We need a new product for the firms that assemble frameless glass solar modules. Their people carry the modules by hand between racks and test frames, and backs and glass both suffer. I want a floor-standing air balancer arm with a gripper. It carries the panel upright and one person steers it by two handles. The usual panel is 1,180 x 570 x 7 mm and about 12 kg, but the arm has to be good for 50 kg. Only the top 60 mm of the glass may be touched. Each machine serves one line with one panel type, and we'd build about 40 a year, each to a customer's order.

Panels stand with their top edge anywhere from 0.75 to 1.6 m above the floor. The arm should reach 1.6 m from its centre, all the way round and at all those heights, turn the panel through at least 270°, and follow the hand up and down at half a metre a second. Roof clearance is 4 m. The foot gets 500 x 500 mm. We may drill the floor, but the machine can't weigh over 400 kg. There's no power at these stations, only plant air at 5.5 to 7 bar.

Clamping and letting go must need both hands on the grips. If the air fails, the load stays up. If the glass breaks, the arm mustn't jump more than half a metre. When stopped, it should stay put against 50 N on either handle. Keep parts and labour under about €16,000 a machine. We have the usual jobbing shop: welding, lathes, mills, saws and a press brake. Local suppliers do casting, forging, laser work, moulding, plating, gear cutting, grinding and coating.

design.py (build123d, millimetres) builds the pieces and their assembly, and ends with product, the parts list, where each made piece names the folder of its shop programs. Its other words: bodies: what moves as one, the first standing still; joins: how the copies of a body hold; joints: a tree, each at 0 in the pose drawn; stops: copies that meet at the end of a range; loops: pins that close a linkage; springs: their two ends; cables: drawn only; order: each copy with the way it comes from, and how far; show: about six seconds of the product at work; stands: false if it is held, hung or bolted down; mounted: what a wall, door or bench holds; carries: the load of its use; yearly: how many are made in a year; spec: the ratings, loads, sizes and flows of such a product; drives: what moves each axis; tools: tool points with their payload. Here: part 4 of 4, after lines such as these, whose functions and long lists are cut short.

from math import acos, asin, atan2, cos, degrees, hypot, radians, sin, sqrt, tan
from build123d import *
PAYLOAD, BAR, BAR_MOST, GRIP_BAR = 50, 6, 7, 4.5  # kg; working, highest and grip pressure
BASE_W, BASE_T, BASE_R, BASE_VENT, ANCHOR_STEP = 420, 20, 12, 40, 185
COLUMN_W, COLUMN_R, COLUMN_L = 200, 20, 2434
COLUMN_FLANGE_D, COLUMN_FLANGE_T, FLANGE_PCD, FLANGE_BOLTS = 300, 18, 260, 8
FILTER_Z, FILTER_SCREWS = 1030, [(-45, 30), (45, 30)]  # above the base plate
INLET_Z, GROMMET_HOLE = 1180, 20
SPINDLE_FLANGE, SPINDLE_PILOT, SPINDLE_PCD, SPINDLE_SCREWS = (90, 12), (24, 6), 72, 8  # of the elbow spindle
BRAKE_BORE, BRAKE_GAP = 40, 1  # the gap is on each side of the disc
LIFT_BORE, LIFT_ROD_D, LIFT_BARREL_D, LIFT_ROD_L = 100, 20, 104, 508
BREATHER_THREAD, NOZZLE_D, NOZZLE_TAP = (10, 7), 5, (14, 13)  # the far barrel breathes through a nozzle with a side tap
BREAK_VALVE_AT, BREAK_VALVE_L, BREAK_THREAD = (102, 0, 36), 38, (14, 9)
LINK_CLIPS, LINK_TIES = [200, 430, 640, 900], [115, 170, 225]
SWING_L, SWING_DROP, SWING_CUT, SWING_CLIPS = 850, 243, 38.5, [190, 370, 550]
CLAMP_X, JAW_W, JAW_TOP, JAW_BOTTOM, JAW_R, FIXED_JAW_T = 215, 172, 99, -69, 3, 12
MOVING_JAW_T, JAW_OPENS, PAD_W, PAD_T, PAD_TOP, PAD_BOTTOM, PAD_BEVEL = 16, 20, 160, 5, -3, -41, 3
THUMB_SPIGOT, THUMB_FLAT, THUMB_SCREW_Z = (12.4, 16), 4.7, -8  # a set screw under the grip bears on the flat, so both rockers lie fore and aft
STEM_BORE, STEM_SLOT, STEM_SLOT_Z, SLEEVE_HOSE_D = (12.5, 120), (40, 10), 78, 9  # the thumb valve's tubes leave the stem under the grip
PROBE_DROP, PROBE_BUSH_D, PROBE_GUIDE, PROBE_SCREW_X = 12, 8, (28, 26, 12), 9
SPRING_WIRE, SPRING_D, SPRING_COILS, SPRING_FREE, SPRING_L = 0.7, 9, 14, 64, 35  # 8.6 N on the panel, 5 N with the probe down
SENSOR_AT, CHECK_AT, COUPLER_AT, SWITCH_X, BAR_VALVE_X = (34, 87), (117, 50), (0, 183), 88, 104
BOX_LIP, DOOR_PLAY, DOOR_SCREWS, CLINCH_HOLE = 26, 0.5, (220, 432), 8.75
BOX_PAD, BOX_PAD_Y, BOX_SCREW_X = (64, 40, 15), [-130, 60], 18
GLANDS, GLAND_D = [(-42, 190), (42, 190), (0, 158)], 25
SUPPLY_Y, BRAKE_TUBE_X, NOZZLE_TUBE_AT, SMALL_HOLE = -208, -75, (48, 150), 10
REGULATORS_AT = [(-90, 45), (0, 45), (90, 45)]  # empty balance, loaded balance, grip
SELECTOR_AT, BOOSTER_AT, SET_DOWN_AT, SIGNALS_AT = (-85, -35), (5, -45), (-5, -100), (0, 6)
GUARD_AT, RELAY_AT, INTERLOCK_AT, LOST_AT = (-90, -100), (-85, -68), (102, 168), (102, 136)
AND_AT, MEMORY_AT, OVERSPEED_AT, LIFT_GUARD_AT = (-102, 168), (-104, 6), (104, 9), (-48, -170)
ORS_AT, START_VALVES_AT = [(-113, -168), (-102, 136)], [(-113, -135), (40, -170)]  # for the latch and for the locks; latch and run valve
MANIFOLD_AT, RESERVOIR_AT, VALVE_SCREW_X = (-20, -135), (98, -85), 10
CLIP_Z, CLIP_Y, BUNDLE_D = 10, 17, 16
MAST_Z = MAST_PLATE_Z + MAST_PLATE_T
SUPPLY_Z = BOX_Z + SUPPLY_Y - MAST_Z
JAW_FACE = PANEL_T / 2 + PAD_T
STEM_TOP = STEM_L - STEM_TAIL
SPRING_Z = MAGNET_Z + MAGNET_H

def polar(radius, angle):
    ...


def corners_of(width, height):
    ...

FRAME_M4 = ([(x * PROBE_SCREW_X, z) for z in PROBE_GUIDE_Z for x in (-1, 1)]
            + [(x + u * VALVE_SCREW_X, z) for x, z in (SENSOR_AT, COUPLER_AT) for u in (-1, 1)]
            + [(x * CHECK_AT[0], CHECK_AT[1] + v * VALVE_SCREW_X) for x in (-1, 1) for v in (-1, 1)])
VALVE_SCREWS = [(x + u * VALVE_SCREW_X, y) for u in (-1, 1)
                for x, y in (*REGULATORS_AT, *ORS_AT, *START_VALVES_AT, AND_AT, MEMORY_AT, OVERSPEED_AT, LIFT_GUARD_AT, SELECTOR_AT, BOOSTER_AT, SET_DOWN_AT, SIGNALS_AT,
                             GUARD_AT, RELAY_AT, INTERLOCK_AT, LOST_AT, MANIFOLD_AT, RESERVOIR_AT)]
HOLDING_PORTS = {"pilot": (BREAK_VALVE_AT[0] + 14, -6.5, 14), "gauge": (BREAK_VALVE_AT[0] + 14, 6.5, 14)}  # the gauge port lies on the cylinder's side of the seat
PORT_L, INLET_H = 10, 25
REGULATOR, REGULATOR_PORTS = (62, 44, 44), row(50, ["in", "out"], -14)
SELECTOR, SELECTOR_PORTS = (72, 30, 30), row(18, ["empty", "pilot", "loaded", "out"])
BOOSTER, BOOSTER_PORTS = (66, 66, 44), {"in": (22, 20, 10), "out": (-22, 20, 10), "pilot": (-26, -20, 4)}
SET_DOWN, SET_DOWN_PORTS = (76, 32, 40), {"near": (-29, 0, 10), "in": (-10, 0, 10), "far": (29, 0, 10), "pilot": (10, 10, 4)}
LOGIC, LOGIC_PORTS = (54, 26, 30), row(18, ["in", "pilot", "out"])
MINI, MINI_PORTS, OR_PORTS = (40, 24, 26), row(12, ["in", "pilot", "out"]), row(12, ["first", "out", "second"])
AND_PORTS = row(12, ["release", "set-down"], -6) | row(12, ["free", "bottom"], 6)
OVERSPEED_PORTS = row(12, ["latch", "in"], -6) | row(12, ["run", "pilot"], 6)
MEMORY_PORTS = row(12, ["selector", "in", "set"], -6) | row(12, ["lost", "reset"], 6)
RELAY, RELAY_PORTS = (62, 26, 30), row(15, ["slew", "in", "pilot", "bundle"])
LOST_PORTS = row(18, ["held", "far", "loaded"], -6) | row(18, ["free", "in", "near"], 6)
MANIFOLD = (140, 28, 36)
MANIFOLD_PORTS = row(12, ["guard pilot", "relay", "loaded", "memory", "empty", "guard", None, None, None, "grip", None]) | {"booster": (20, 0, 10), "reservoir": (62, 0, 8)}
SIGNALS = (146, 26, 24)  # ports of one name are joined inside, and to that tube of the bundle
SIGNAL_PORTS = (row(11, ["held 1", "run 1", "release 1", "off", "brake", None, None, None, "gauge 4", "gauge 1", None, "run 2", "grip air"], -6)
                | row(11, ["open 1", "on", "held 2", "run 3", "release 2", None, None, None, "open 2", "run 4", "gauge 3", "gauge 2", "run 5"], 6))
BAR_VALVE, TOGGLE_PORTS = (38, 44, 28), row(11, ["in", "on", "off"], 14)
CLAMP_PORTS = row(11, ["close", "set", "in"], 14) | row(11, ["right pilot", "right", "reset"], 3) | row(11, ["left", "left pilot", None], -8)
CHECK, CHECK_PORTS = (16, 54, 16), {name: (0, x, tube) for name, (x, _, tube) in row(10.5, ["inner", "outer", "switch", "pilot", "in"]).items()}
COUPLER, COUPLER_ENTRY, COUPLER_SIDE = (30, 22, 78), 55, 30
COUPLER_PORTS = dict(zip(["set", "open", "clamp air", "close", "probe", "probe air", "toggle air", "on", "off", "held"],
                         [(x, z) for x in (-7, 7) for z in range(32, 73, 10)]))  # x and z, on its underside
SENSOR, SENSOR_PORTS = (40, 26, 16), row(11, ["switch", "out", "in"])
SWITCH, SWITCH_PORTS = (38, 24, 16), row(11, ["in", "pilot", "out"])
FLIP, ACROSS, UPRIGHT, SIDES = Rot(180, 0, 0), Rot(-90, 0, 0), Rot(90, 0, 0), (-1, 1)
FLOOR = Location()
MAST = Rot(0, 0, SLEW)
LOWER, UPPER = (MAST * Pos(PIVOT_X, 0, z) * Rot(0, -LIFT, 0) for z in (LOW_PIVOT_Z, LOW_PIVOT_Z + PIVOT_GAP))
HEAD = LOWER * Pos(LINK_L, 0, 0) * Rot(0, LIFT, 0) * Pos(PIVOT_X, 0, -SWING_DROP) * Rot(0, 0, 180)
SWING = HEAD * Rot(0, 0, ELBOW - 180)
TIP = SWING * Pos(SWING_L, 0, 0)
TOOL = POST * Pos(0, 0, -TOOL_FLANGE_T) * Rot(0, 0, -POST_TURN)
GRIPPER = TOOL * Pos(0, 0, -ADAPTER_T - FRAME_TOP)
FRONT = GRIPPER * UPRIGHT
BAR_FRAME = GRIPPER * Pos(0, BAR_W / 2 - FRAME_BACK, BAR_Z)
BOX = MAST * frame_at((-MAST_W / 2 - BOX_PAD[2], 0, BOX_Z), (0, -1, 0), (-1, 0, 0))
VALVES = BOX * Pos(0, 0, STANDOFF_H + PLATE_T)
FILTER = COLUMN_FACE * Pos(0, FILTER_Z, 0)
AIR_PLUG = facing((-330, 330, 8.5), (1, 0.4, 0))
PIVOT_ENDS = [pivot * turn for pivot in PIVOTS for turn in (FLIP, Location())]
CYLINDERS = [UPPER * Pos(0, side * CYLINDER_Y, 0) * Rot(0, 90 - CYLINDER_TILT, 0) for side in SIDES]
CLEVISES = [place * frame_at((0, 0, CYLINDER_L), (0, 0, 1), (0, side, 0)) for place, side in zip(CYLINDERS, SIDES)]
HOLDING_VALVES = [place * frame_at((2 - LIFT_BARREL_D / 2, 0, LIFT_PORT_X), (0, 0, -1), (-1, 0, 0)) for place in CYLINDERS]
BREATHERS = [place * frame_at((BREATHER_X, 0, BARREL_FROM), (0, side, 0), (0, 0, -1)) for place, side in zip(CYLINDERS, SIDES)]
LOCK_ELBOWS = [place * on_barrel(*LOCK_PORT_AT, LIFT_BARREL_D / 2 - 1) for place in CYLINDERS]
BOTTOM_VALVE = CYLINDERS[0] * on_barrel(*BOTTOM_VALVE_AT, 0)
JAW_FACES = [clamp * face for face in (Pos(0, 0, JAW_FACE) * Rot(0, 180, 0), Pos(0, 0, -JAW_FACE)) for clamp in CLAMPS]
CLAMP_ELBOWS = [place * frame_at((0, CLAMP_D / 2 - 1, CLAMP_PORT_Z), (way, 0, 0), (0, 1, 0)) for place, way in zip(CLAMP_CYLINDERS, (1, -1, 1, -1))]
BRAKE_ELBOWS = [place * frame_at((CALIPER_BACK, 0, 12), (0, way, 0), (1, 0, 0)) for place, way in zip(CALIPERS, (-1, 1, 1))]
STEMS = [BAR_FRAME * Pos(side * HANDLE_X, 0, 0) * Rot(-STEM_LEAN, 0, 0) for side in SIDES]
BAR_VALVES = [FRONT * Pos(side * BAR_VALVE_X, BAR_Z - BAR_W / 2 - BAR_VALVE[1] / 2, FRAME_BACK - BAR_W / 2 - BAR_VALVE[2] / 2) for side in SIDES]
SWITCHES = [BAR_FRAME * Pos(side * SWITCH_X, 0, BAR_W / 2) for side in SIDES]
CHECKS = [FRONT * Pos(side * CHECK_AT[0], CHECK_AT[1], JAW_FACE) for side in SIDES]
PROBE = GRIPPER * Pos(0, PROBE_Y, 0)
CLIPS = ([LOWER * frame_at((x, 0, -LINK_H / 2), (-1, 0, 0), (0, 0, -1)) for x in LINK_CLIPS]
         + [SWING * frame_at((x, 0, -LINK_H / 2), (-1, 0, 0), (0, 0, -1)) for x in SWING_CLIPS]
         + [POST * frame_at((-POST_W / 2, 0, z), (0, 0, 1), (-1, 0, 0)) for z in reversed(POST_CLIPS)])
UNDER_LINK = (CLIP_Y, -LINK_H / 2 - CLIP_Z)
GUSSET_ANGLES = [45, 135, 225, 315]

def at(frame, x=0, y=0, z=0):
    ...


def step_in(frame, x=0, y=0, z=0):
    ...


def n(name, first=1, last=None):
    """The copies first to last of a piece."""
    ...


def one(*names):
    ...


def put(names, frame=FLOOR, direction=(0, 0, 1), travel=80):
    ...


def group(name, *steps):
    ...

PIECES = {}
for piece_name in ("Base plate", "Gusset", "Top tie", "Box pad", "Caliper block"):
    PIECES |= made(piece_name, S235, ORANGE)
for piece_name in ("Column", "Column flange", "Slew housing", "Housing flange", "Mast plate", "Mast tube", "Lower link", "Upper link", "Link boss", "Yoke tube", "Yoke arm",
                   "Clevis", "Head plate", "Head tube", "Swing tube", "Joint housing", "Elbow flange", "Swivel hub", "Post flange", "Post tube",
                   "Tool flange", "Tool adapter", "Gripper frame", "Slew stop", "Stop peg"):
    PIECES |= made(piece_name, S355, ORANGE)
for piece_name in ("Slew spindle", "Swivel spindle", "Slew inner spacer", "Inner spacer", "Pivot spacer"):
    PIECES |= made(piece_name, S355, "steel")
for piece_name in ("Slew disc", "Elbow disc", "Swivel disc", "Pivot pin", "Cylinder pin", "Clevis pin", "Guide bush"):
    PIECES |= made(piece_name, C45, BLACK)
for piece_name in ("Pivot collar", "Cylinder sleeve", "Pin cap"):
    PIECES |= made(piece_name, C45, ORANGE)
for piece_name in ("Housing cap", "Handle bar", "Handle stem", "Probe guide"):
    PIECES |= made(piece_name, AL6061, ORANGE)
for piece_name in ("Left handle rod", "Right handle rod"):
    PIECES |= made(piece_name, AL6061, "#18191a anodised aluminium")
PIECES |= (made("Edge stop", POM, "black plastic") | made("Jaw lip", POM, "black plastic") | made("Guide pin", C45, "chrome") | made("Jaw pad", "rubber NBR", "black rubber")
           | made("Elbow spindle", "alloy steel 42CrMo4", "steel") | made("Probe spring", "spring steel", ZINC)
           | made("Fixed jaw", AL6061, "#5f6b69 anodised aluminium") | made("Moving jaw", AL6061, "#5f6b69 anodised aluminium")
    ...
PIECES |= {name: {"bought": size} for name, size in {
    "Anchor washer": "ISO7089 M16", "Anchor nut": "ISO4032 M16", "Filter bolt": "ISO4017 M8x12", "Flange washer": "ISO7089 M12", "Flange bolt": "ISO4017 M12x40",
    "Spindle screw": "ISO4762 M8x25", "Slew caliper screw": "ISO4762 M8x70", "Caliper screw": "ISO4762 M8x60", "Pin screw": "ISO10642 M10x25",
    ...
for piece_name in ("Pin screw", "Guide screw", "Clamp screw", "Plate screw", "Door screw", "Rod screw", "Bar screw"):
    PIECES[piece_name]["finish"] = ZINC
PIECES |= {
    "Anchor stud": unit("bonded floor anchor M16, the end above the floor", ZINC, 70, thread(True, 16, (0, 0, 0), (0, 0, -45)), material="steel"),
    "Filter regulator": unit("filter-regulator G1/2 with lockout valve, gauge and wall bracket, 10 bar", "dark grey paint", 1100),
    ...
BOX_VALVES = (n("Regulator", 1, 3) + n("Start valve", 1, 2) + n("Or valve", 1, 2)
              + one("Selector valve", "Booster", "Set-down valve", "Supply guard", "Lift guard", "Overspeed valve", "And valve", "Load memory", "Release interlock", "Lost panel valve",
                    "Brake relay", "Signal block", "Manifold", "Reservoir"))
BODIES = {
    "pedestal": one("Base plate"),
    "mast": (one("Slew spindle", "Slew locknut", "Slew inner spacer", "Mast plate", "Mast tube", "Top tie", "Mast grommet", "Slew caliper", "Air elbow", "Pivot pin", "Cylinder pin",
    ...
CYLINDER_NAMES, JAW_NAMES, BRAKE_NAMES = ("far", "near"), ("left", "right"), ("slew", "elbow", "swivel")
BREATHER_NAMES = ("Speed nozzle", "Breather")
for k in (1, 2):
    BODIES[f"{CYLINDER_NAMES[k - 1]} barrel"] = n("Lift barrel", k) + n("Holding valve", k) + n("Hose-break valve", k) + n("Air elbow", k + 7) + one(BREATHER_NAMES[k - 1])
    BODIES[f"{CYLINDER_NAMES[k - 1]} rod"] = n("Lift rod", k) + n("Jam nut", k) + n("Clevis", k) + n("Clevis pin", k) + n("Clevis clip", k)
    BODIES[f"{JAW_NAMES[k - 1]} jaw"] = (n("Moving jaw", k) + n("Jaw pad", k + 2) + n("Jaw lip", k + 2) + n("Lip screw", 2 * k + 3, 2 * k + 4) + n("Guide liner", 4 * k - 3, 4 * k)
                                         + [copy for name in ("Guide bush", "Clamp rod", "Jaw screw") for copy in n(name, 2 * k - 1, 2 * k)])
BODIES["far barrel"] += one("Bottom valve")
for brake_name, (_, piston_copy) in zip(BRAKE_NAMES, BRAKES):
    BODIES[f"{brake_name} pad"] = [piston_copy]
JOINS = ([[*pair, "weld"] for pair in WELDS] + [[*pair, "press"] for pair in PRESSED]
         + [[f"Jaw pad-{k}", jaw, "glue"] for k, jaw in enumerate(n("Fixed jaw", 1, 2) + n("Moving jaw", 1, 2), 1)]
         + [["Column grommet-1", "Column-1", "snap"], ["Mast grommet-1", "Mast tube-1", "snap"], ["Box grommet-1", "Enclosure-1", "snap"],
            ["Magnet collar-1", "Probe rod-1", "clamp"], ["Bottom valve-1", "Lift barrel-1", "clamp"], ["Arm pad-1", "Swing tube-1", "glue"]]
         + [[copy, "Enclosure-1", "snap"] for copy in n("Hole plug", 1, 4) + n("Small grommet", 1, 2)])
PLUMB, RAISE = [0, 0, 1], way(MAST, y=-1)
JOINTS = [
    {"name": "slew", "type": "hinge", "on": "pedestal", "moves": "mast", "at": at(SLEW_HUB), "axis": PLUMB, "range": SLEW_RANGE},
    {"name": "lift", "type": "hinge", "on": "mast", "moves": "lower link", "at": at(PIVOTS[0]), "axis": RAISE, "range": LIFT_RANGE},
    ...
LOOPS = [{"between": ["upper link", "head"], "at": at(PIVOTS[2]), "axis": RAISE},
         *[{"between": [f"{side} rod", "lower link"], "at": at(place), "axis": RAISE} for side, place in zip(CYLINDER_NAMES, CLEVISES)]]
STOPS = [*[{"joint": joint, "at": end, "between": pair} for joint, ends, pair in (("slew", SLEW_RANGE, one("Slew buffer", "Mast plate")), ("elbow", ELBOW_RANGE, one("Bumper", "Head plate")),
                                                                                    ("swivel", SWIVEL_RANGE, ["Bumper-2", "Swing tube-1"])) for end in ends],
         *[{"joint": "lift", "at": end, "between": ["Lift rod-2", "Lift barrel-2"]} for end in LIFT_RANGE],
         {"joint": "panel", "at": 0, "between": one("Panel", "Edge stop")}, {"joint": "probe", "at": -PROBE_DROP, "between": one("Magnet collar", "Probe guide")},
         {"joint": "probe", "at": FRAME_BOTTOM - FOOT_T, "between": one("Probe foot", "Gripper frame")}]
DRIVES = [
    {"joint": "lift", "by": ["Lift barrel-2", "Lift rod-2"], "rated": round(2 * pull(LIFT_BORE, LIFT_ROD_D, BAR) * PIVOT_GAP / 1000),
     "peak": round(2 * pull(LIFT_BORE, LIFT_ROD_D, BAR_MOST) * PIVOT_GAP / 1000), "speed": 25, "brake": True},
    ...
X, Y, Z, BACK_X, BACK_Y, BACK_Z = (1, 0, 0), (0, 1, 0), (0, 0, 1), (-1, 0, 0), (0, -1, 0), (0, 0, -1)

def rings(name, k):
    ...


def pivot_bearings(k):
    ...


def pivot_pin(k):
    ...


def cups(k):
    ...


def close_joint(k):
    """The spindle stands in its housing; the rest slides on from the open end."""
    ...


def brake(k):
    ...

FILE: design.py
def line_jaw(k):
    return [put(part, JAW_FACES[k - 1], Z, 20) for part in (n("Jaw lip", k), n("Lip screw", 2 * k - 1, 2 * k), n("Jaw pad", k))]


def clips(first, last):
    return [put(n(name, first, last), CLIPS[first - 1], Z, 25) for name in ("Hose clip", "Clip screw")]


ORDER = [
    {"put": one("Base plate")}, put(one("Column")), *[put(n("Gusset", k), Rot(0, 0, a), (1, 0, 1), 60) for k, a in enumerate(GUSSET_ANGLES, 1)], put(one("Column flange")),
    put(n("Anchor stud", 1, 8), travel=50), put(n("Anchor washer", 1, 8), travel=30), put(n("Anchor nut", 1, 8), travel=30),
    put(one("Column grommet"), FILTER, Z, 20), put(one("Filter regulator"), FILTER, Z), put(n("Filter bolt", 1, 2), FILTER, Z, 20), put(one("Slew disc")),
    group("slew housing", {"put": one("Slew housing")}, put(one("Housing flange"), FLOOR, BACK_Z, 240), put(one("Slew stop"), travel=20), put(one("Slew buffer"), travel=40),
          put(rings("Slew", 1), travel=50)),
    group("mast", {"put": one("Mast plate")}, put(one("Slew spindle"), FLOOR, BACK_Z), put(one("Mast tube")), put(one("Top tie")), put(n("Box pad", 1, 2), BOX, Z), put(one("Mast grommet"), BOX, Z, 20),
          *[put(part, FLOOR, BACK_Z, travel) for part, travel in ((["@slew housing"], 280), (one("Slew inner spacer"), 230), (rings("Slew", 2), 50), (one("Slew locknut"), 30))]),
    put(["@mast"], travel=280), *[put(n(name, k), FLOOR, BACK_Z, 60) for k in range(1, FLANGE_BOLTS + 1) for name in ("Flange washer", "Flange bolt")],
    *brake(1),
    group("lower link", {"put": one("Lower link")}, put(n("Link boss", 1), LOWER, BACK_X), put(n("Link boss", 2), LOWER, X), put(one("Yoke tube"), LOWER, Y, 160),
          put(n("Yoke arm", 1), LOWER, BACK_Y, 40), put(n("Yoke arm", 2), LOWER, Y, 40), put(n("Yoke bush", 1), LOWER, BACK_Y, 30), put(n("Yoke bush", 2), LOWER, Y, 30),
          put(n("Yoke plug", 1), LOWER, BACK_Y, 15), put(n("Yoke plug", 2), LOWER, Y, 15), *pivot_bearings(1), *pivot_bearings(2), *clips(1, 4)),
    put(["@lower link"], LOWER, X, 100), *pivot_pin(1),
    group("upper link", {"put": one("Upper link")}, put(n("Link boss", 4), UPPER, BACK_X), put(n("Link boss", 3), UPPER, X), *pivot_bearings(3), *pivot_bearings(4)),
    put(["@upper link"], UPPER, X, 100), put(one("Cylinder pin"), UPPER, Y, 170),
    *[put(n(name, first + k), PIVOT_ENDS[6 + k], Z, 90) for k in (0, 1) for name, first in (("Pivot shim", 7), ("Cylinder sleeve", 1))],
    *[step for k, place in enumerate(CYLINDERS, 1) for step in (
        group(f"cylinder {k}", {"put": n("Lift barrel", k) + n("Lift rod", k)}, put(n("Jam nut", k), place, Z, 45), put(n("Clevis", k), place, Z, 40),
              *[put(one("Bottom valve"), place, BACK_Z, 330)] * (k == 1), put(n("Holding valve", k), place, BACK_X, 20), put(n("Hose-break valve", k), place, BACK_Z, 20),
              put(one(BREATHER_NAMES[k - 1]), place, BACK_Z, 20), put(n("Air elbow", k + 7), LOCK_ELBOWS[k - 1], Z, 15)),
        put([f"@cylinder {k}"], CLEVISES[k - 1], Z, 50) | {"turn": {"at": at(place), "axis": RAISE, "angle": 8}},
        put(n("Clevis pin", k), CLEVISES[k - 1], Z, 55), put(n("Clevis clip", k), CLEVISES[k - 1], BACK_X, 25))],
    *[put(n(name, first + k), PIVOT_ENDS[6 + k], Z, 35) for k in (0, 1) for name, first in (("Pin cap", 1), ("Pin screw", 7))],
    group("head", {"put": one("Head plate")}, put(one("Head tube")), put(n("Top tie", 2)), put(one("Elbow spindle"), FLOOR, BACK_Z, 20),
          put(n("Spindle screw", 1, SPINDLE_SCREWS), FLOOR, BACK_Z, 35), put(one("Joint bearing inner"), FLOOR, BACK_Z, 145)),
    put(["@head"], LOWER, X, 100), *pivot_pin(2), *pivot_pin(3),
    group("swing arm", {"put": one("Swing tube")}, put(n("Joint housing", 1), SWING, BACK_X), put(n("Joint housing", 2), SWING, X), put(one("Elbow flange"), travel=30), put(one("Stop peg"), travel=20),
          put(one("Caliper block"), FLOOR, BACK_Z), *cups(1), *cups(2), put(one("Elbow disc"), travel=20), put(n("Disc screw", 1, 6), travel=30),
          put(one("Bumper"), travel=65), *clips(5, 7), put(one("Arm pad"), SWING, (0, -1, -1), 40)),
    put(["@swing arm"], FLOOR, BACK_Z, 200), *close_joint(1), *brake(2),
    group("swivel", {"put": one("Swivel hub")}, put(one("Swivel spindle")), put(n("Stop peg", 2), travel=20), put(n("Bumper", 2), travel=65), put(n("Joint bearing inner", 3), travel=145)),
    put(["@swivel"], FLOOR, BACK_Z, 150), *close_joint(2), put(one("Swivel disc"), FLOOR, BACK_Z, 30),
    group("post", {"put": one("Post tube")}, put(one("Post flange")), put(one("Tool flange"), FLOOR, BACK_Z), *clips(8, 10)),
    put(["@post"], FLOOR, BACK_Z, 40), put(n("Post washer", 1, 4), FLOOR, BACK_Z, 20), put(n("Post bolt", 1, 4), FLOOR, BACK_Z, 45),
    *brake(3),
    *[group(f"fixed jaw {k}", {"put": n("Fixed jaw", k)}, *line_jaw(k)) for k in (1, 2)],
    *[group(f"moving jaw {k}", {"put": n("Moving jaw", k)}, put(n("Guide bush", 2 * k - 1, 2 * k), FRONT, BACK_Z, 30), put(n("Guide liner", 4 * k - 3, 4 * k)[::2], FRONT, Z, 25),
            put(n("Guide liner", 4 * k - 3, 4 * k)[1::2], FRONT, BACK_Z, 25), *line_jaw(k + 2)) for k in (1, 2)],
    group("gripper", {"put": one("Gripper frame")}, put(one("Tool adapter")), put(one("Tool dowel"), travel=30),
          put(n("Guide pin", 1, 4), FRONT, BACK_Z, 20), put(["@fixed jaw 1"], FRONT, Z, 30), put(["@fixed jaw 2"], FRONT, Z, 30), put(n("Guide screw", 1, 4), FRONT, Z, 40),
          *[step for k in range(1, 5) for step in (group(f"clamp cylinder {k}", {"put": n("Clamp barrel", k) + n("Clamp rod", k)}, put(n("Air elbow", k + 3), CLAMP_ELBOWS[k - 1], Z, 15)),
                                                   put([f"@clamp cylinder {k}"], FRONT, Z, 50))],
          put(n("Clamp screw", 1, 16), FRONT, Z, 85), put(["@moving jaw 1"], FRONT, BACK_Z, 120), put(["@moving jaw 2"], FRONT, BACK_Z, 120), put(n("Jaw screw", 1, 4), FRONT, BACK_Z, 45),
          put(n("Edge stop", 1, 2), FRONT, BACK_Z, 30), put(n("Edge stop bolt", 1, 2), FRONT, Z, 55), *[put(n(name, 1, 2), FRONT, BACK_Z, 20) for name in ("Edge stop washer", "Edge stop nut")]),
    put(["@gripper"], FLOOR, BACK_Z, 30), put(n("Tool screw", 1, 4), FLOOR, BACK_Z, 70),
    *[step for k in (1, 2) for step in (group(f"probe guide {k}", {"put": n("Probe guide", k)}, put(n("Probe bush", k), travel=15)), put([f"@probe guide {k}"], FRONT, Z, 40))],
    put(one("Probe sensor", "Tube coupler") + n("Check valve", 1, 2), FRONT, Z, 40), put(n("Frame screw", 1, len(FRAME_M4)), FRONT, BACK_Z, 25),
    group("probe", {"put": one("Probe foot")}, put(n("Probe pin", 1, 2), travel=15), put(one("Probe rod"), travel=15)),
    put(one("Magnet collar"), FRONT, Z, 30), put(one("Probe spring"), FRONT, Z, 30), put(["@probe"], FLOOR, BACK_Z, 160),
    *[group(f"handle {k}", {"put": n("Handle stem", k)}, put(n("Thumb valve", k), stem, Z, 25), put(n("Thumb valve screw", k), stem, Y, 15), put(n("Grip", k), stem, BACK_Z, 225))
      for k, stem in enumerate(STEMS, 1)],
    group("handlebar", {"put": one("Handle bar")}, put(one("Left handle rod"), BAR_FRAME, BACK_X, 45), put(one("Right handle rod"), BAR_FRAME, X, 45), put(n("Rod screw", 1, 2), travel=30),
          *[put(part, BAR_FRAME, (side, 0, 0), 50) for k, side in enumerate(SIDES, 1) for part in ([f"@handle {k}"], n("Stem screw", k))],
          put(n("Grip switch", 1, 2), travel=20), put(n("Switch screw", 1, 4), travel=30),
          put(one("Clamp valve", "Brake valve"), FLOOR, BACK_Z, 20), put(n("Bar valve screw", 1, 4), FLOOR, BACK_Z, 60)),
    put(["@handlebar"], FRONT, BACK_Z, 100), put(n("Bar screw", 1, 2), FRONT, Z, 40),
    group("box", {"put": one("Enclosure")}, put(n("Standoff", 1, 4), BOX, BACK_Z, 20), put(n("Gland", 1, 3), BOX, BACK_Z, 20), put(n("Hole plug", 1, 4), BOX, BACK_Z, 15),
          *[{"put": n("Clinch nut", k), "path": [step_in(BOX, z=-5), step_in(BOX, y=-y / 5), step_in(BOX, z=40)]} for k, (_, y) in enumerate(corners_of(*DOOR_SCREWS), 1)],
          *[{"put": n("Gland nut", k), "path": [step_in(BOX, z=20), step_in(BOX, y=-30), step_in(BOX, z=150)]} for k in (1, 2, 3)], put(one("Box grommet") + n("Small grommet", 1, 2), BOX, Z, 15)),
    put(["@box"], BOX, Z, 50), put(n("Box screw", 1, 4), BOX, Z, 20),
    group("valves", {"put": one("Valve plate")}, put(BOX_VALVES, BOX, Z, 20), put(n("Valve screw", 1, len(VALVE_SCREWS)), BOX, BACK_Z, 20)),
    put(["@valves"], BOX, Z, 150), put(n("Plate screw", 1, 4), BOX, Z, 20), put(one("Door"), BOX, Z, 30), put(n("Door screw", 1, 4), BOX, Z, 20),
    {"put": n("Cable tie", 1, len(LINK_TIES)), "in_place": "tied"}, put(one("Air plug")), put(one("Panel"), FLOOR, BACK_Z, 110),
]


def on(body, frame, *points):
    return [(body, (frame * Pos(*point)).position) for point in points]


def hose(d, finish, *legs):
    """A hose along straight lines from corner to corner, each corner rounded as widely as its neighbours allow."""
    bodies, points = zip(*[corner for leg in legs for corner in leg])
    ways = [(b - a).normalized() for a, b in zip(points, points[1:])]
    need = [0, *(tan(acos(min(1, a.dot(b))) / 2) for a, b in zip(ways, ways[1:])), 0]
    room = [(b - a).length / max(need[k] + need[k + 1], 1e-6) for k, (a, b) in enumerate(zip(points, points[1:]))]
    through = [(bodies[0], points[0], ways[0])]
    for k in range(1, len(points) - 1):
        before, after, radius = ways[k - 1], ways[k], min(room[k - 1], room[k])
        marks = [(points[k], after)]
        if need[k] > 0.01:
            middle = points[k] + (after - before).normalized() * radius * (hypot(1, need[k]) - 1)
            marks = [(points[k] - before * radius * need[k], before), *[(middle, (before + after).normalized())] * (need[k] > 0.45), (points[k] + after * radius * need[k], after)]
        through += [(bodies[k], *mark) for mark in marks if (mark[0] - through[-1][1]).length > d and (mark[0] - points[-1]).length > d]
    through.append((bodies[-1], points[-1], ways[-1]))
    return {"d": d, "finish": finish, "through": [[body, [round(v, 2) for v in point], [round(v, 4) for v in heading]] for body, point, heading in through]}


IN_BOX = {"manifold": (MANIFOLD_AT, MANIFOLD, MANIFOLD_PORTS), "guard": (GUARD_AT, LOGIC, LOGIC_PORTS), "signals": (SIGNALS_AT, SIGNALS, SIGNAL_PORTS),
          "selector": (SELECTOR_AT, SELECTOR, SELECTOR_PORTS), "booster": (BOOSTER_AT, BOOSTER, BOOSTER_PORTS), "set-down": (SET_DOWN_AT, SET_DOWN, SET_DOWN_PORTS),
          "interlock": (INTERLOCK_AT, LOGIC, LOGIC_PORTS), "lost": (LOST_AT, RELAY, LOST_PORTS), "relay": (RELAY_AT, RELAY, RELAY_PORTS),
          "reservoir": (RESERVOIR_AT, (0, 0, 71), {"in": (0, -50, 8)}),
          "lift guard": (LIFT_GUARD_AT, MINI, MINI_PORTS), "overspeed": (OVERSPEED_AT, MINI, OVERSPEED_PORTS), "and": (AND_AT, MINI, AND_PORTS), "memory": (MEMORY_AT, MINI, MEMORY_PORTS),
          **{name: (spot, MINI, MINI_PORTS) for name, spot in zip(("latch", "run"), START_VALVES_AT)},
          **{name: (spot, MINI, OR_PORTS) for name, spot in zip(("latch or", "lock or"), ORS_AT)},
          **{name: (spot, REGULATOR, REGULATOR_PORTS) for name, spot in zip(("empty", "loaded", "grip"), REGULATORS_AT)}}
ON_GRIPPER = {"clamp": (BAR_VALVES[0], BAR_VALVE, CLAMP_PORTS), "toggle": (BAR_VALVES[1], BAR_VALVE, TOGGLE_PORTS),
              **{f"{side} check": (place, CHECK, CHECK_PORTS) for side, place in zip(JAW_NAMES, CHECKS)},
              **{f"{side} switch": (place * Pos(0, 0, SWITCH[2] / 2) * UPRIGHT, (0, 0, SWITCH[1] / 2), SWITCH_PORTS) for side, place in zip(JAW_NAMES, SWITCHES)}}


def port(name, rise):
    """A port on the valve plate, as valve.port, and the corner above it."""
    valve, which = name.split(".")
    (x, y), size, ports = IN_BOX[valve]
    x, y = x + ports[which][0], y + ports[which][1]
    return on("mast", VALVES, (x, y, size[2] + PORT_L), (x, y, rise))


def jumper(d, finish, start, end, rise):
    return hose(d, finish, port(start, rise), port(end, rise)[::-1])


def to_barrel(d, finish, start, rise, k, seat, height, frame, mouth, lead):
    """Out of an upper gland and onto lift cylinder k, in a bow that has the slack for the lowest lift."""
    x, y = GLANDS[1 - k][0] + seat[0], GLANDS[1 - k][1] + seat[1]
    return hose(d, finish, port(start, rise), on("mast", VALVES, (x, y, rise)), on("mast", BOX, (x, y, 12), (x, y, -28), (x, y, -64), *[(x + across, y + height, -out) for across, out in BOWS[k]]),
                on(f"{CYLINDER_NAMES[k]} barrel", frame, (mouth[0] + lead, *mouth[1:]), mouth))


def in_clips(body, first, last):
    return [corner for clip in CLIPS[first - 1:last] for corner in on(body, clip, (0, CLIP_Y, CLIP_Z))]


def into_elbow(body, elbow, lead):
    return on(body, elbow, (14 + lead, 0, 9), (14, 0, 9))


def coupler(name, drop):
    x, z = COUPLER_PORTS[name]
    return on("post", FRONT * Pos(*COUPLER_AT, JAW_FACE), (x, -COUPLER[1] / 2 - 6, z), (x, -COUPLER[1] / 2 - 6 - drop, z))


def into(name, lead):
    """A port on the gripper, as valve.port, and the corner in front of it."""
    valve, which = name.split(".")
    frame, size, ports = ON_GRIPPER[valve]
    x, y, _ = ports[which]
    return on("post", frame, (x, y, size[2] + PORT_L + lead), (x, y, size[2] + PORT_L))


def out_of(name, lead):
    return into(name, lead)[::-1]


def sensor_port(name, lead):
    x = SENSOR_PORTS[name][0]
    return on("post", FRONT * Pos(*SENSOR_AT, JAW_FACE), (x, SENSOR[1] / 2 + 5 + lead, 8), (x, SENSOR[1] / 2 + 5, 8))


HOSE, RED, PALE, BLUE = "black rubber", "#8c1c18 plastic", "#e6d9b0 plastic", "#2b5fa8 plastic"
COIL = [(-352 + x, 95 + y + 9 * k % 30, 8.5 + 1.1 * k) for k in range(17) for x, y in [polar(135 - 2 * k, 150 + 60 * k)]]
JUMPERS = [  # tube, colour, from, to, and how high it arches over the valve plate
    (10, BLUE, "manifold.booster", "booster.in", 86), (10, RED, "booster.out", "set-down.in", 86), (8, BLUE, "manifold.reservoir", "reservoir.in", 108),
    (4, BLUE, "manifold.empty", "empty.in", 74), (4, BLUE, "manifold.loaded", "loaded.in", 84), (4, BLUE, "manifold.grip", "grip.in", 68), (4, BLUE, "manifold.relay", "relay.in", 60),
    (4, BLUE, "manifold.guard", "guard.in", 88), (4, BLUE, "manifold.guard pilot", "guard.pilot", 64), (4, BLUE, "manifold.memory", "memory.in", 64), (4, BLUE, "grip.out", "signals.grip air", 68),
    # balance
    (4, PALE, "empty.out", "selector.empty", 68), (4, PALE, "loaded.out", "selector.loaded", 100), (4, PALE, "selector.out", "booster.pilot", 72),
    (4, PALE, "signals.held 1", "memory.set", 50), (4, PALE, "signals.open 1", "memory.reset", 50), (4, PALE, "memory.selector", "selector.pilot", 56),
    # ready and run
    (4, PALE, "guard.out", "latch.in", 54), (4, PALE, "latch.out", "lift guard.in", 50), (4, PALE, "lift guard.out", "overspeed.in", 122), (4, PALE, "overspeed.run", "run.in", 108),
    (4, PALE, "overspeed.latch", "latch or.first", 110), (4, PALE, "signals.off", "latch or.second", 80), (4, PALE, "latch or.out", "latch.pilot", 50),
    (4, PALE, "signals.gauge 1", "lift guard.pilot", 90), (4, PALE, "signals.on", "run.pilot", 56), (4, PALE, "run.out", "signals.run 2", 54),
    (4, PALE, "signals.run 1", "relay.pilot", 56), (4, HOSE, "relay.bundle", "signals.brake", 62),
    # rod locks
    (4, PALE, "signals.run 5", "lost.in", 64), (4, PALE, "memory.lost", "lost.loaded", 74), (4, PALE, "signals.held 2", "lock or.first", 54),
    (4, PALE, "signals.release 2", "lock or.second", 56), (4, PALE, "lock or.out", "lost.held", 60),
    # release
    (4, PALE, "signals.release 1", "and.release", 62), (4, PALE, "lost.free", "and.free", 90), (4, PALE, "and.set-down", "set-down.pilot", 92),
    (4, PALE, "signals.gauge 2", "interlock.pilot", 60), (4, PALE, "interlock.out", "signals.open 2", 80)]
BOWS = [[(155, 100), (165, 205)], [(105, 95), (85, 190)]]  # 40 to 100 more than each tube needs at the lowest lift
LIFT_SEAT, SEATS = (0, 3.3), [polar(6.4, angle) for angle in range(194, 347, 38)]
LIFT_MOUTH = (BREAK_VALVE_AT[0] + BREAK_VALVE_L, *BREAK_VALVE_AT[1:])
BARREL_TUBES = [  # tube, colour, from, arch, cylinder, place in the gland, height of the bow, and the port with its straight lead
    (10, RED, "set-down.far", 94, 0, LIFT_SEAT, 20, HOLDING_VALVES[0], LIFT_MOUTH, 32), (10, RED, "set-down.near", 110, 1, LIFT_SEAT, 20, HOLDING_VALVES[1], LIFT_MOUTH, 32),
    (4, HOSE, "signals.run 4", 50, 0, SEATS[1], -48, HOLDING_VALVES[0], HOLDING_PORTS["pilot"], 54), (4, HOSE, "signals.run 3", 50, 1, SEATS[2], -8, HOLDING_VALVES[1], HOLDING_PORTS["pilot"], 54),
    (4, HOSE, "signals.gauge 3", 50, 0, SEATS[2], 20, HOLDING_VALVES[0], HOLDING_PORTS["gauge"], 54), (4, HOSE, "signals.gauge 4", 82, 1, SEATS[1], 20, HOLDING_VALVES[1], HOLDING_PORTS["gauge"], 54),
    (4, HOSE, "lost.far", 54, 0, SEATS[3], -40, LOCK_ELBOWS[0], (14, 0, 9), 150), (4, HOSE, "lost.near", 80, 1, SEATS[3], 8, LOCK_ELBOWS[1], (14, 0, 9), 150),
    (4, HOSE, "and.bottom", 68, 0, SEATS[0], -20, BOTTOM_VALVE, (28, -6, LIFT_BARREL_D / 2 + 9), 110),
    (4, HOSE, "interlock.in", 56, 0, SEATS[4], -40, BOTTOM_VALVE, (28, 6, LIFT_BARREL_D / 2 + 9), 110)]

# There is no electric part. The one supply is plant air, 5.5 to 7 bar, 600 l/min at most; a bar on the lift is 315 N at the tool.
#   Supply: plug, 12 mm hose, lockout valve and filter-regulator, 12 mm hose through column and spindle, manifold. Booster and control air are fed
#     ahead of its non-return valve; reservoir, regulators, load memory, brakes and the supply guard's pilot behind it, where the flow of a lift takes no pressure away.
#   Lift: empty regulator (2.6 bar) or loaded regulator, selector, booster, set-down valve, two 10 mm tubes, hose-break valves, holding valves, rod side of both cylinders.
#     The loaded regulator is preset to the one panel that the line handles: 3 bar for this one, 4.2 at 50 kg. The booster exhausts freely, so the arm floats.
#     The holding valves always let air in, so the cylinders fill while they are locked. "Gauge" is the pressure in the cylinders themselves.
#     A hose-break valve passes the 245 l/min of full speed and shuts at 300: after a burst the arm drops under 20 mm, then creeps until the lift guard locks it.
#   Toggle: it is the stop, and passes grip air (4.5 bar) as "on" or "off". The probe's sensor and both rockers are fed by "on" alone.
#   Ready: control air through supply guard (above 5.25 bar), latch, lift guard (gauge above 1.4 bar for 3 s) and overspeed valve. "Off" or "ready" itself holds the latch open,
#     so after one of them trips, or when the air comes back, nothing is freed until the toggle has been off and on again.
#   Run: "ready" and "on". It opens the holding valves, frees the rod locks and holds the brakes off.
#     Without it the lift locks and the relay shuts reservoir air into the calipers. The check valves keep the grip.
#   Overspeed: the rising piston blows through the speed nozzle, 23 mbar at 0.6 m/s of the tool. If the glass breaks away, the locks stop the arm
#     within 180 mm at the 50 kg setting, and within 330 mm, at under 0.7 m/s, at this panel's.
#   Clamp: "close" passes the probe's sensor and the clamp ends of both rockers in series, and the clamp valve's throttle moves the jaws at 25 mm/s.
#     Their force rises only once they stand. Until then they spring open as soon as a thumb lets go or the toggle is off.
#     After 3.5 s both grip switches pass 4 bar, and give the sensor's air on as "held", which latches the clamp valve and the load memory.
#   Loaded pressure: the load memory pilots the selector. Only "open" resets it, so a lost signal leaves the load balanced.
#   Lost panel: "loaded" without "held" sets the rod locks, whether the panel slips, the grip sags or a tube comes off. "Release" frees them, to set the panel down.
#   Release, only while the release ends of both rockers are held and the locks are free: the set-down valve cuts off the booster and lets the arm sink at 120 mm/s.
#     Below 2.1 bar of gauge the panel stands and bears 160 N of the arm, and the interlock gives "open" for a second or more: it resets clamp valve and memory.
#     The bottom valve blocks that in the last 6 mm of the stroke, where the cylinders' own stop would unload them.
#   After a breakage: toggle off, then the hand overrides of clamp valve and memory, and the hand bleeds. The clamp valve's override opens the jaws whenever "held" is off.
#   The 16 mm bundle holds seven 4 mm tubes: grip air, "open" and brake line down; "on", "off", "held" and "release" back.
#     In the coupler, "on" feeds probe air and the rockers' release ends, "probe" their clamp ends, and "held" goes on as "set".
#     Each 9 mm sleeve holds the four 3 mm tubes of a thumb valve. The brake line's tee in the bundle is left out
#   Each upper gland has an insert with a hole for each tube, drawn as one bore
CABLES = [
    hose(12, HOSE, on("pedestal", AIR_PLUG, (0, 0, 0), (0, 0, -150)), on("pedestal", FLOOR, *COIL, (-385, 225, 30), (-500, 130, 33), (-450, -50, 30), (-260, -125, 30), (-140, -95, 34), (-142, 40, 52), (-265, 100, 140),
                                                                       (-300, 100, 400), (-255, 115, 720), (-137, 190, FILTER_Z + BASE_T - 8)), on("pedestal", FILTER, (-77, -8, 37))),
    hose(12, HOSE, on("pedestal", FILTER, (57, -8, 37), (125, -8, 37), (115, 120, 110), (0, INLET_Z - FILTER_Z, 80), (0, INLET_Z - FILTER_Z, -4), (0, INLET_Z - FILTER_Z, -COLUMN_W / 2)),
         on("pedestal", FLOOR, (0, 0, 1500)), on("mast", MAST, (0, 0, 2240), (0, 0, MAST_Z + 20), (12, 0, MAST_Z + SUPPLY_Z), (-30, 0, MAST_Z + SUPPLY_Z)), on("mast", BOX, (0, SUPPLY_Y, -BOX_PAD[2]), (0, SUPPLY_Y, 3)),
         on("mast", VALVES, (0, SUPPLY_Y, INLET_H), (0, MANIFOLD_AT[1] - MANIFOLD[1] / 2 - 14, INLET_H))),
    *[jumper(*tube) for tube in JUMPERS],
    *[to_barrel(*tube) for tube in BARREL_TUBES],
    hose(4, HOSE, port("overspeed.pilot", 72), on("mast", VALVES, (*NOZZLE_TUBE_AT, 72)), on("mast", BOX, (*NOZZLE_TUBE_AT, 5), (*NOZZLE_TUBE_AT, -4), (*NOZZLE_TUBE_AT, -35)),
         on("mast", MAST, (-25, -170, 2985)), on("far barrel", BREATHERS[0], (67, 0, NOZZLE_TAP[1]), (NOZZLE_TAP[0], 0, NOZZLE_TAP[1]))),
    hose(4, HOSE, port("relay.slew", 72), on("mast", VALVES, (-118, -130, 72), (BRAKE_TUBE_X, SUPPLY_Y + 12, 72), (BRAKE_TUBE_X, SUPPLY_Y, 20)),
         on("mast", BOX, (BRAKE_TUBE_X, SUPPLY_Y, 5), (BRAKE_TUBE_X, SUPPLY_Y, -4), (BRAKE_TUBE_X, SUPPLY_Y, -30), (BRAKE_TUBE_X - 90, SUPPLY_Y - 60, -20)), into_elbow("mast", BRAKE_ELBOWS[0], 70)),

    hose(BUNDLE_D, HOSE, on("mast", VALVES, (*SIGNALS_AT, SIGNALS[2] + PORT_L), (*SIGNALS_AT, 110), (*GLANDS[2], 110)), on("mast", BOX, (*GLANDS[2], 26), (*GLANDS[2], -26), (*GLANDS[2], -78)),
         on("mast", MAST, (12, 158, 3018), (-45, 174, 2860), (-38, 168, 2690), (40, 125, 2590)), on("lower link", LOWER, *[(x, *UNDER_LINK) for x in sorted([60, 98, *LINK_TIES, *LINK_CLIPS, LINK_CLIPS[-1] + 62])]),
         on("head", HEAD, (180, -10, -20), (95, -35, -175), (-25, 50, -185)), on("swing arm", SWING, (-45, 10, -78), (70, 17, -80), (135, *UNDER_LINK)),
         in_clips("swing arm", 5, 7), on("swing arm", SWING, (SWING_CLIPS[-1] + 45, *UNDER_LINK)), on("swing arm", TIP, (-160, 165, -105), (20, 150, -175)),
         on("post", TOOL, (60, -62, 785), (-45, -68, 755)), on("post", CLIPS[7], (60, CLIP_Y, CLIP_Z)), in_clips("post", 8, 10), on("post", CLIPS[9], (-40, CLIP_Y, CLIP_Z)),
         on("post", TOOL, (-38, -58, 25)), on("post", FRONT * Pos(*COUPLER_AT, JAW_FACE), (0, 48, COUPLER_ENTRY), (0, COUPLER[1] / 2 + 6, COUPLER_ENTRY))),
    hose(4, HOSE, on("lower link", LOWER, (LINK_CLIPS[-1] + 12, CLIP_Y - 10, UNDER_LINK[1]), (LINK_CLIPS[-1] + 32, -20, UNDER_LINK[1])),
         on("head", HEAD, (250, 200, 140), (150, 235, 105)), into_elbow("head", BRAKE_ELBOWS[1], 90)),
    hose(4, HOSE, on("swing arm", SWING, (SWING_CLIPS[-1] - 70, CLIP_Y - 10, UNDER_LINK[1]), (SWING_CLIPS[-1] - 20, 2, -66)), into_elbow("swing arm", BRAKE_ELBOWS[2], 60)),
    *[hose(SLEEVE_HOSE_D, HOSE, on("post", stem, (0, 0, STEM_TOP - THUMB_SPIGOT[1]), (0, 0, STEM_SLOT_Z + 14), (0, 16, STEM_SLOT_Z - 10), (0, 18, 0)),
           on("post", BAR_FRAME, (side * 170, 21, -6), (side * 110, 22, 0), (side * 50, 34, 28)),
           on("post", FRONT * Pos(*COUPLER_AT, JAW_FACE), (side * 54, 0, COUPLER_SIDE), (side * (COUPLER[0] / 2 + 6), 0, COUPLER_SIDE))) for stem, side in zip(STEMS, SIDES)],
    hose(4, RED, coupler("set", 16), on("post", FRONT, (-60, 156, 44)), into("clamp.set", 34)),
    hose(4, RED, coupler("open", 52), into("clamp.reset", 30)),
    hose(4, RED, coupler("clamp air", 32), into("clamp.in", 26)),
    hose(4, RED, coupler("close", 22), into("clamp.close", 50)),
    hose(4, PALE, coupler("probe", 40), sensor_port("out", 22)),
    hose(4, PALE, coupler("probe air", 16), on("post", FRONT, (44, 140, 36)), sensor_port("in", 20)),
    hose(4, HOSE, coupler("toggle air", 18), into("toggle.in", 38)),
    hose(4, HOSE, coupler("on", 36), into("toggle.on", 52)),
    hose(4, HOSE, coupler("off", 18), into("toggle.off", 40)),
    hose(4, RED, coupler("held", 18), on("post", FRONT, (70, 160, 84)), into("right switch.out", 50)),
    hose(4, RED, sensor_port("switch", 14)[::-1], on("post", FRONT, (12, 122, 56), (-62, 132, 56)), into("left switch.in", 26)),
    hose(4, RED, out_of("left switch.out", 24), on("post", FRONT, (-40, 156, 31), (40, 156, 31)), into("right switch.in", 24)),
    *[hose(4, PALE, out_of(f"{side} check.switch", 46), into(f"{side} switch.pilot", 66)) for side in JAW_NAMES],
    hose(4, PALE, out_of("clamp.left", 40), into("left check.in", 16)),
    hose(4, PALE, out_of("clamp.left pilot", 52), into("left check.pilot", 30)),
    hose(4, PALE, out_of("clamp.right", 62), on("post", FRONT, (0, 150, 88), (100, 115, 62)), into("right check.in", 22)),
    hose(4, PALE, out_of("clamp.right pilot", 76), on("post", FRONT, (0, 142, 96), (104, 108, 74)), into("right check.pilot", 36)),
    *[hose(4, PALE, out_of(f"{name} check.inner", 20), on("post", FRONT, (side * 112, -4, 48)), into_elbow("post", CLAMP_ELBOWS[1 + k], 30)) for k, (name, side) in enumerate(zip(JAW_NAMES, SIDES))],
    *[hose(4, PALE, out_of(f"{name} check.outer", 30), on("post", FRONT, (side * 135, -6, 55), (side * CLAMP_X, -6, 50), (side * CLAMP_X, 40, 38)), into_elbow("post", CLAMP_ELBOWS[3 * k], 30))
      for k, (name, side) in enumerate(zip(JAW_NAMES, SIDES))],
]

product = {
    "name": "Pedestal pneumatic balancer arm with panel gripper",
    "yearly": 40,
    "pieces": PIECES,
    "bodies": BODIES,
    "joins": JOINS,
    "joints": JOINTS,
    "loops": LOOPS,
    "stops": STOPS,
    "drives": DRIVES,
    "springs": [{"copy": "Probe spring-1", "from": ["probe", at(PROBE, z=SPRING_Z)], "to": ["post", at(PROBE, z=SPRING_Z + SPRING_L)]}],
    "tools": [{"on": "Gripper frame-1", "at": at(GRIPPER), "payload_kg": PAYLOAD}],
    "cables": CABLES,
    "order": ORDER,
    "show": [{"move": {"lift": 12}, "seconds": 0.8},
             {"move": {"slew": 50, "elbow": -75, "swivel": 70}, "seconds": 2},
             {"move": {"lift": -38}, "seconds": 1.6},
             {"move": {"left clamp": JAW_OPENS, "right clamp": JAW_OPENS}, "seconds": 0.8},
             {"move": {"lift": -33, "panel": 90, "probe": -PROBE_DROP}, "seconds": 0.6},
             {"move": {"lift": -38, "panel": 0, "probe": 0}, "seconds": 0.6},
             {"move": {"left clamp": 0, "right clamp": 0}, "seconds": 0.8},
             {"move": {"lift": 0, "slew": 0, "elbow": 0, "swivel": 0}, "seconds": 2},
             {"move": {f"{name} brake": BRAKE_GAP for name in BRAKE_NAMES}, "seconds": 0.3}],
    "carries": [{"on": ["Gripper frame-1"], "newtons": 500}],
    "stands": False,
    "mounted": one("Base plate") + n("Anchor stud", 1, 8),  # the studs reach 125 into the floor; only their ends are drawn
    "spec": {"grams": 312000},
}
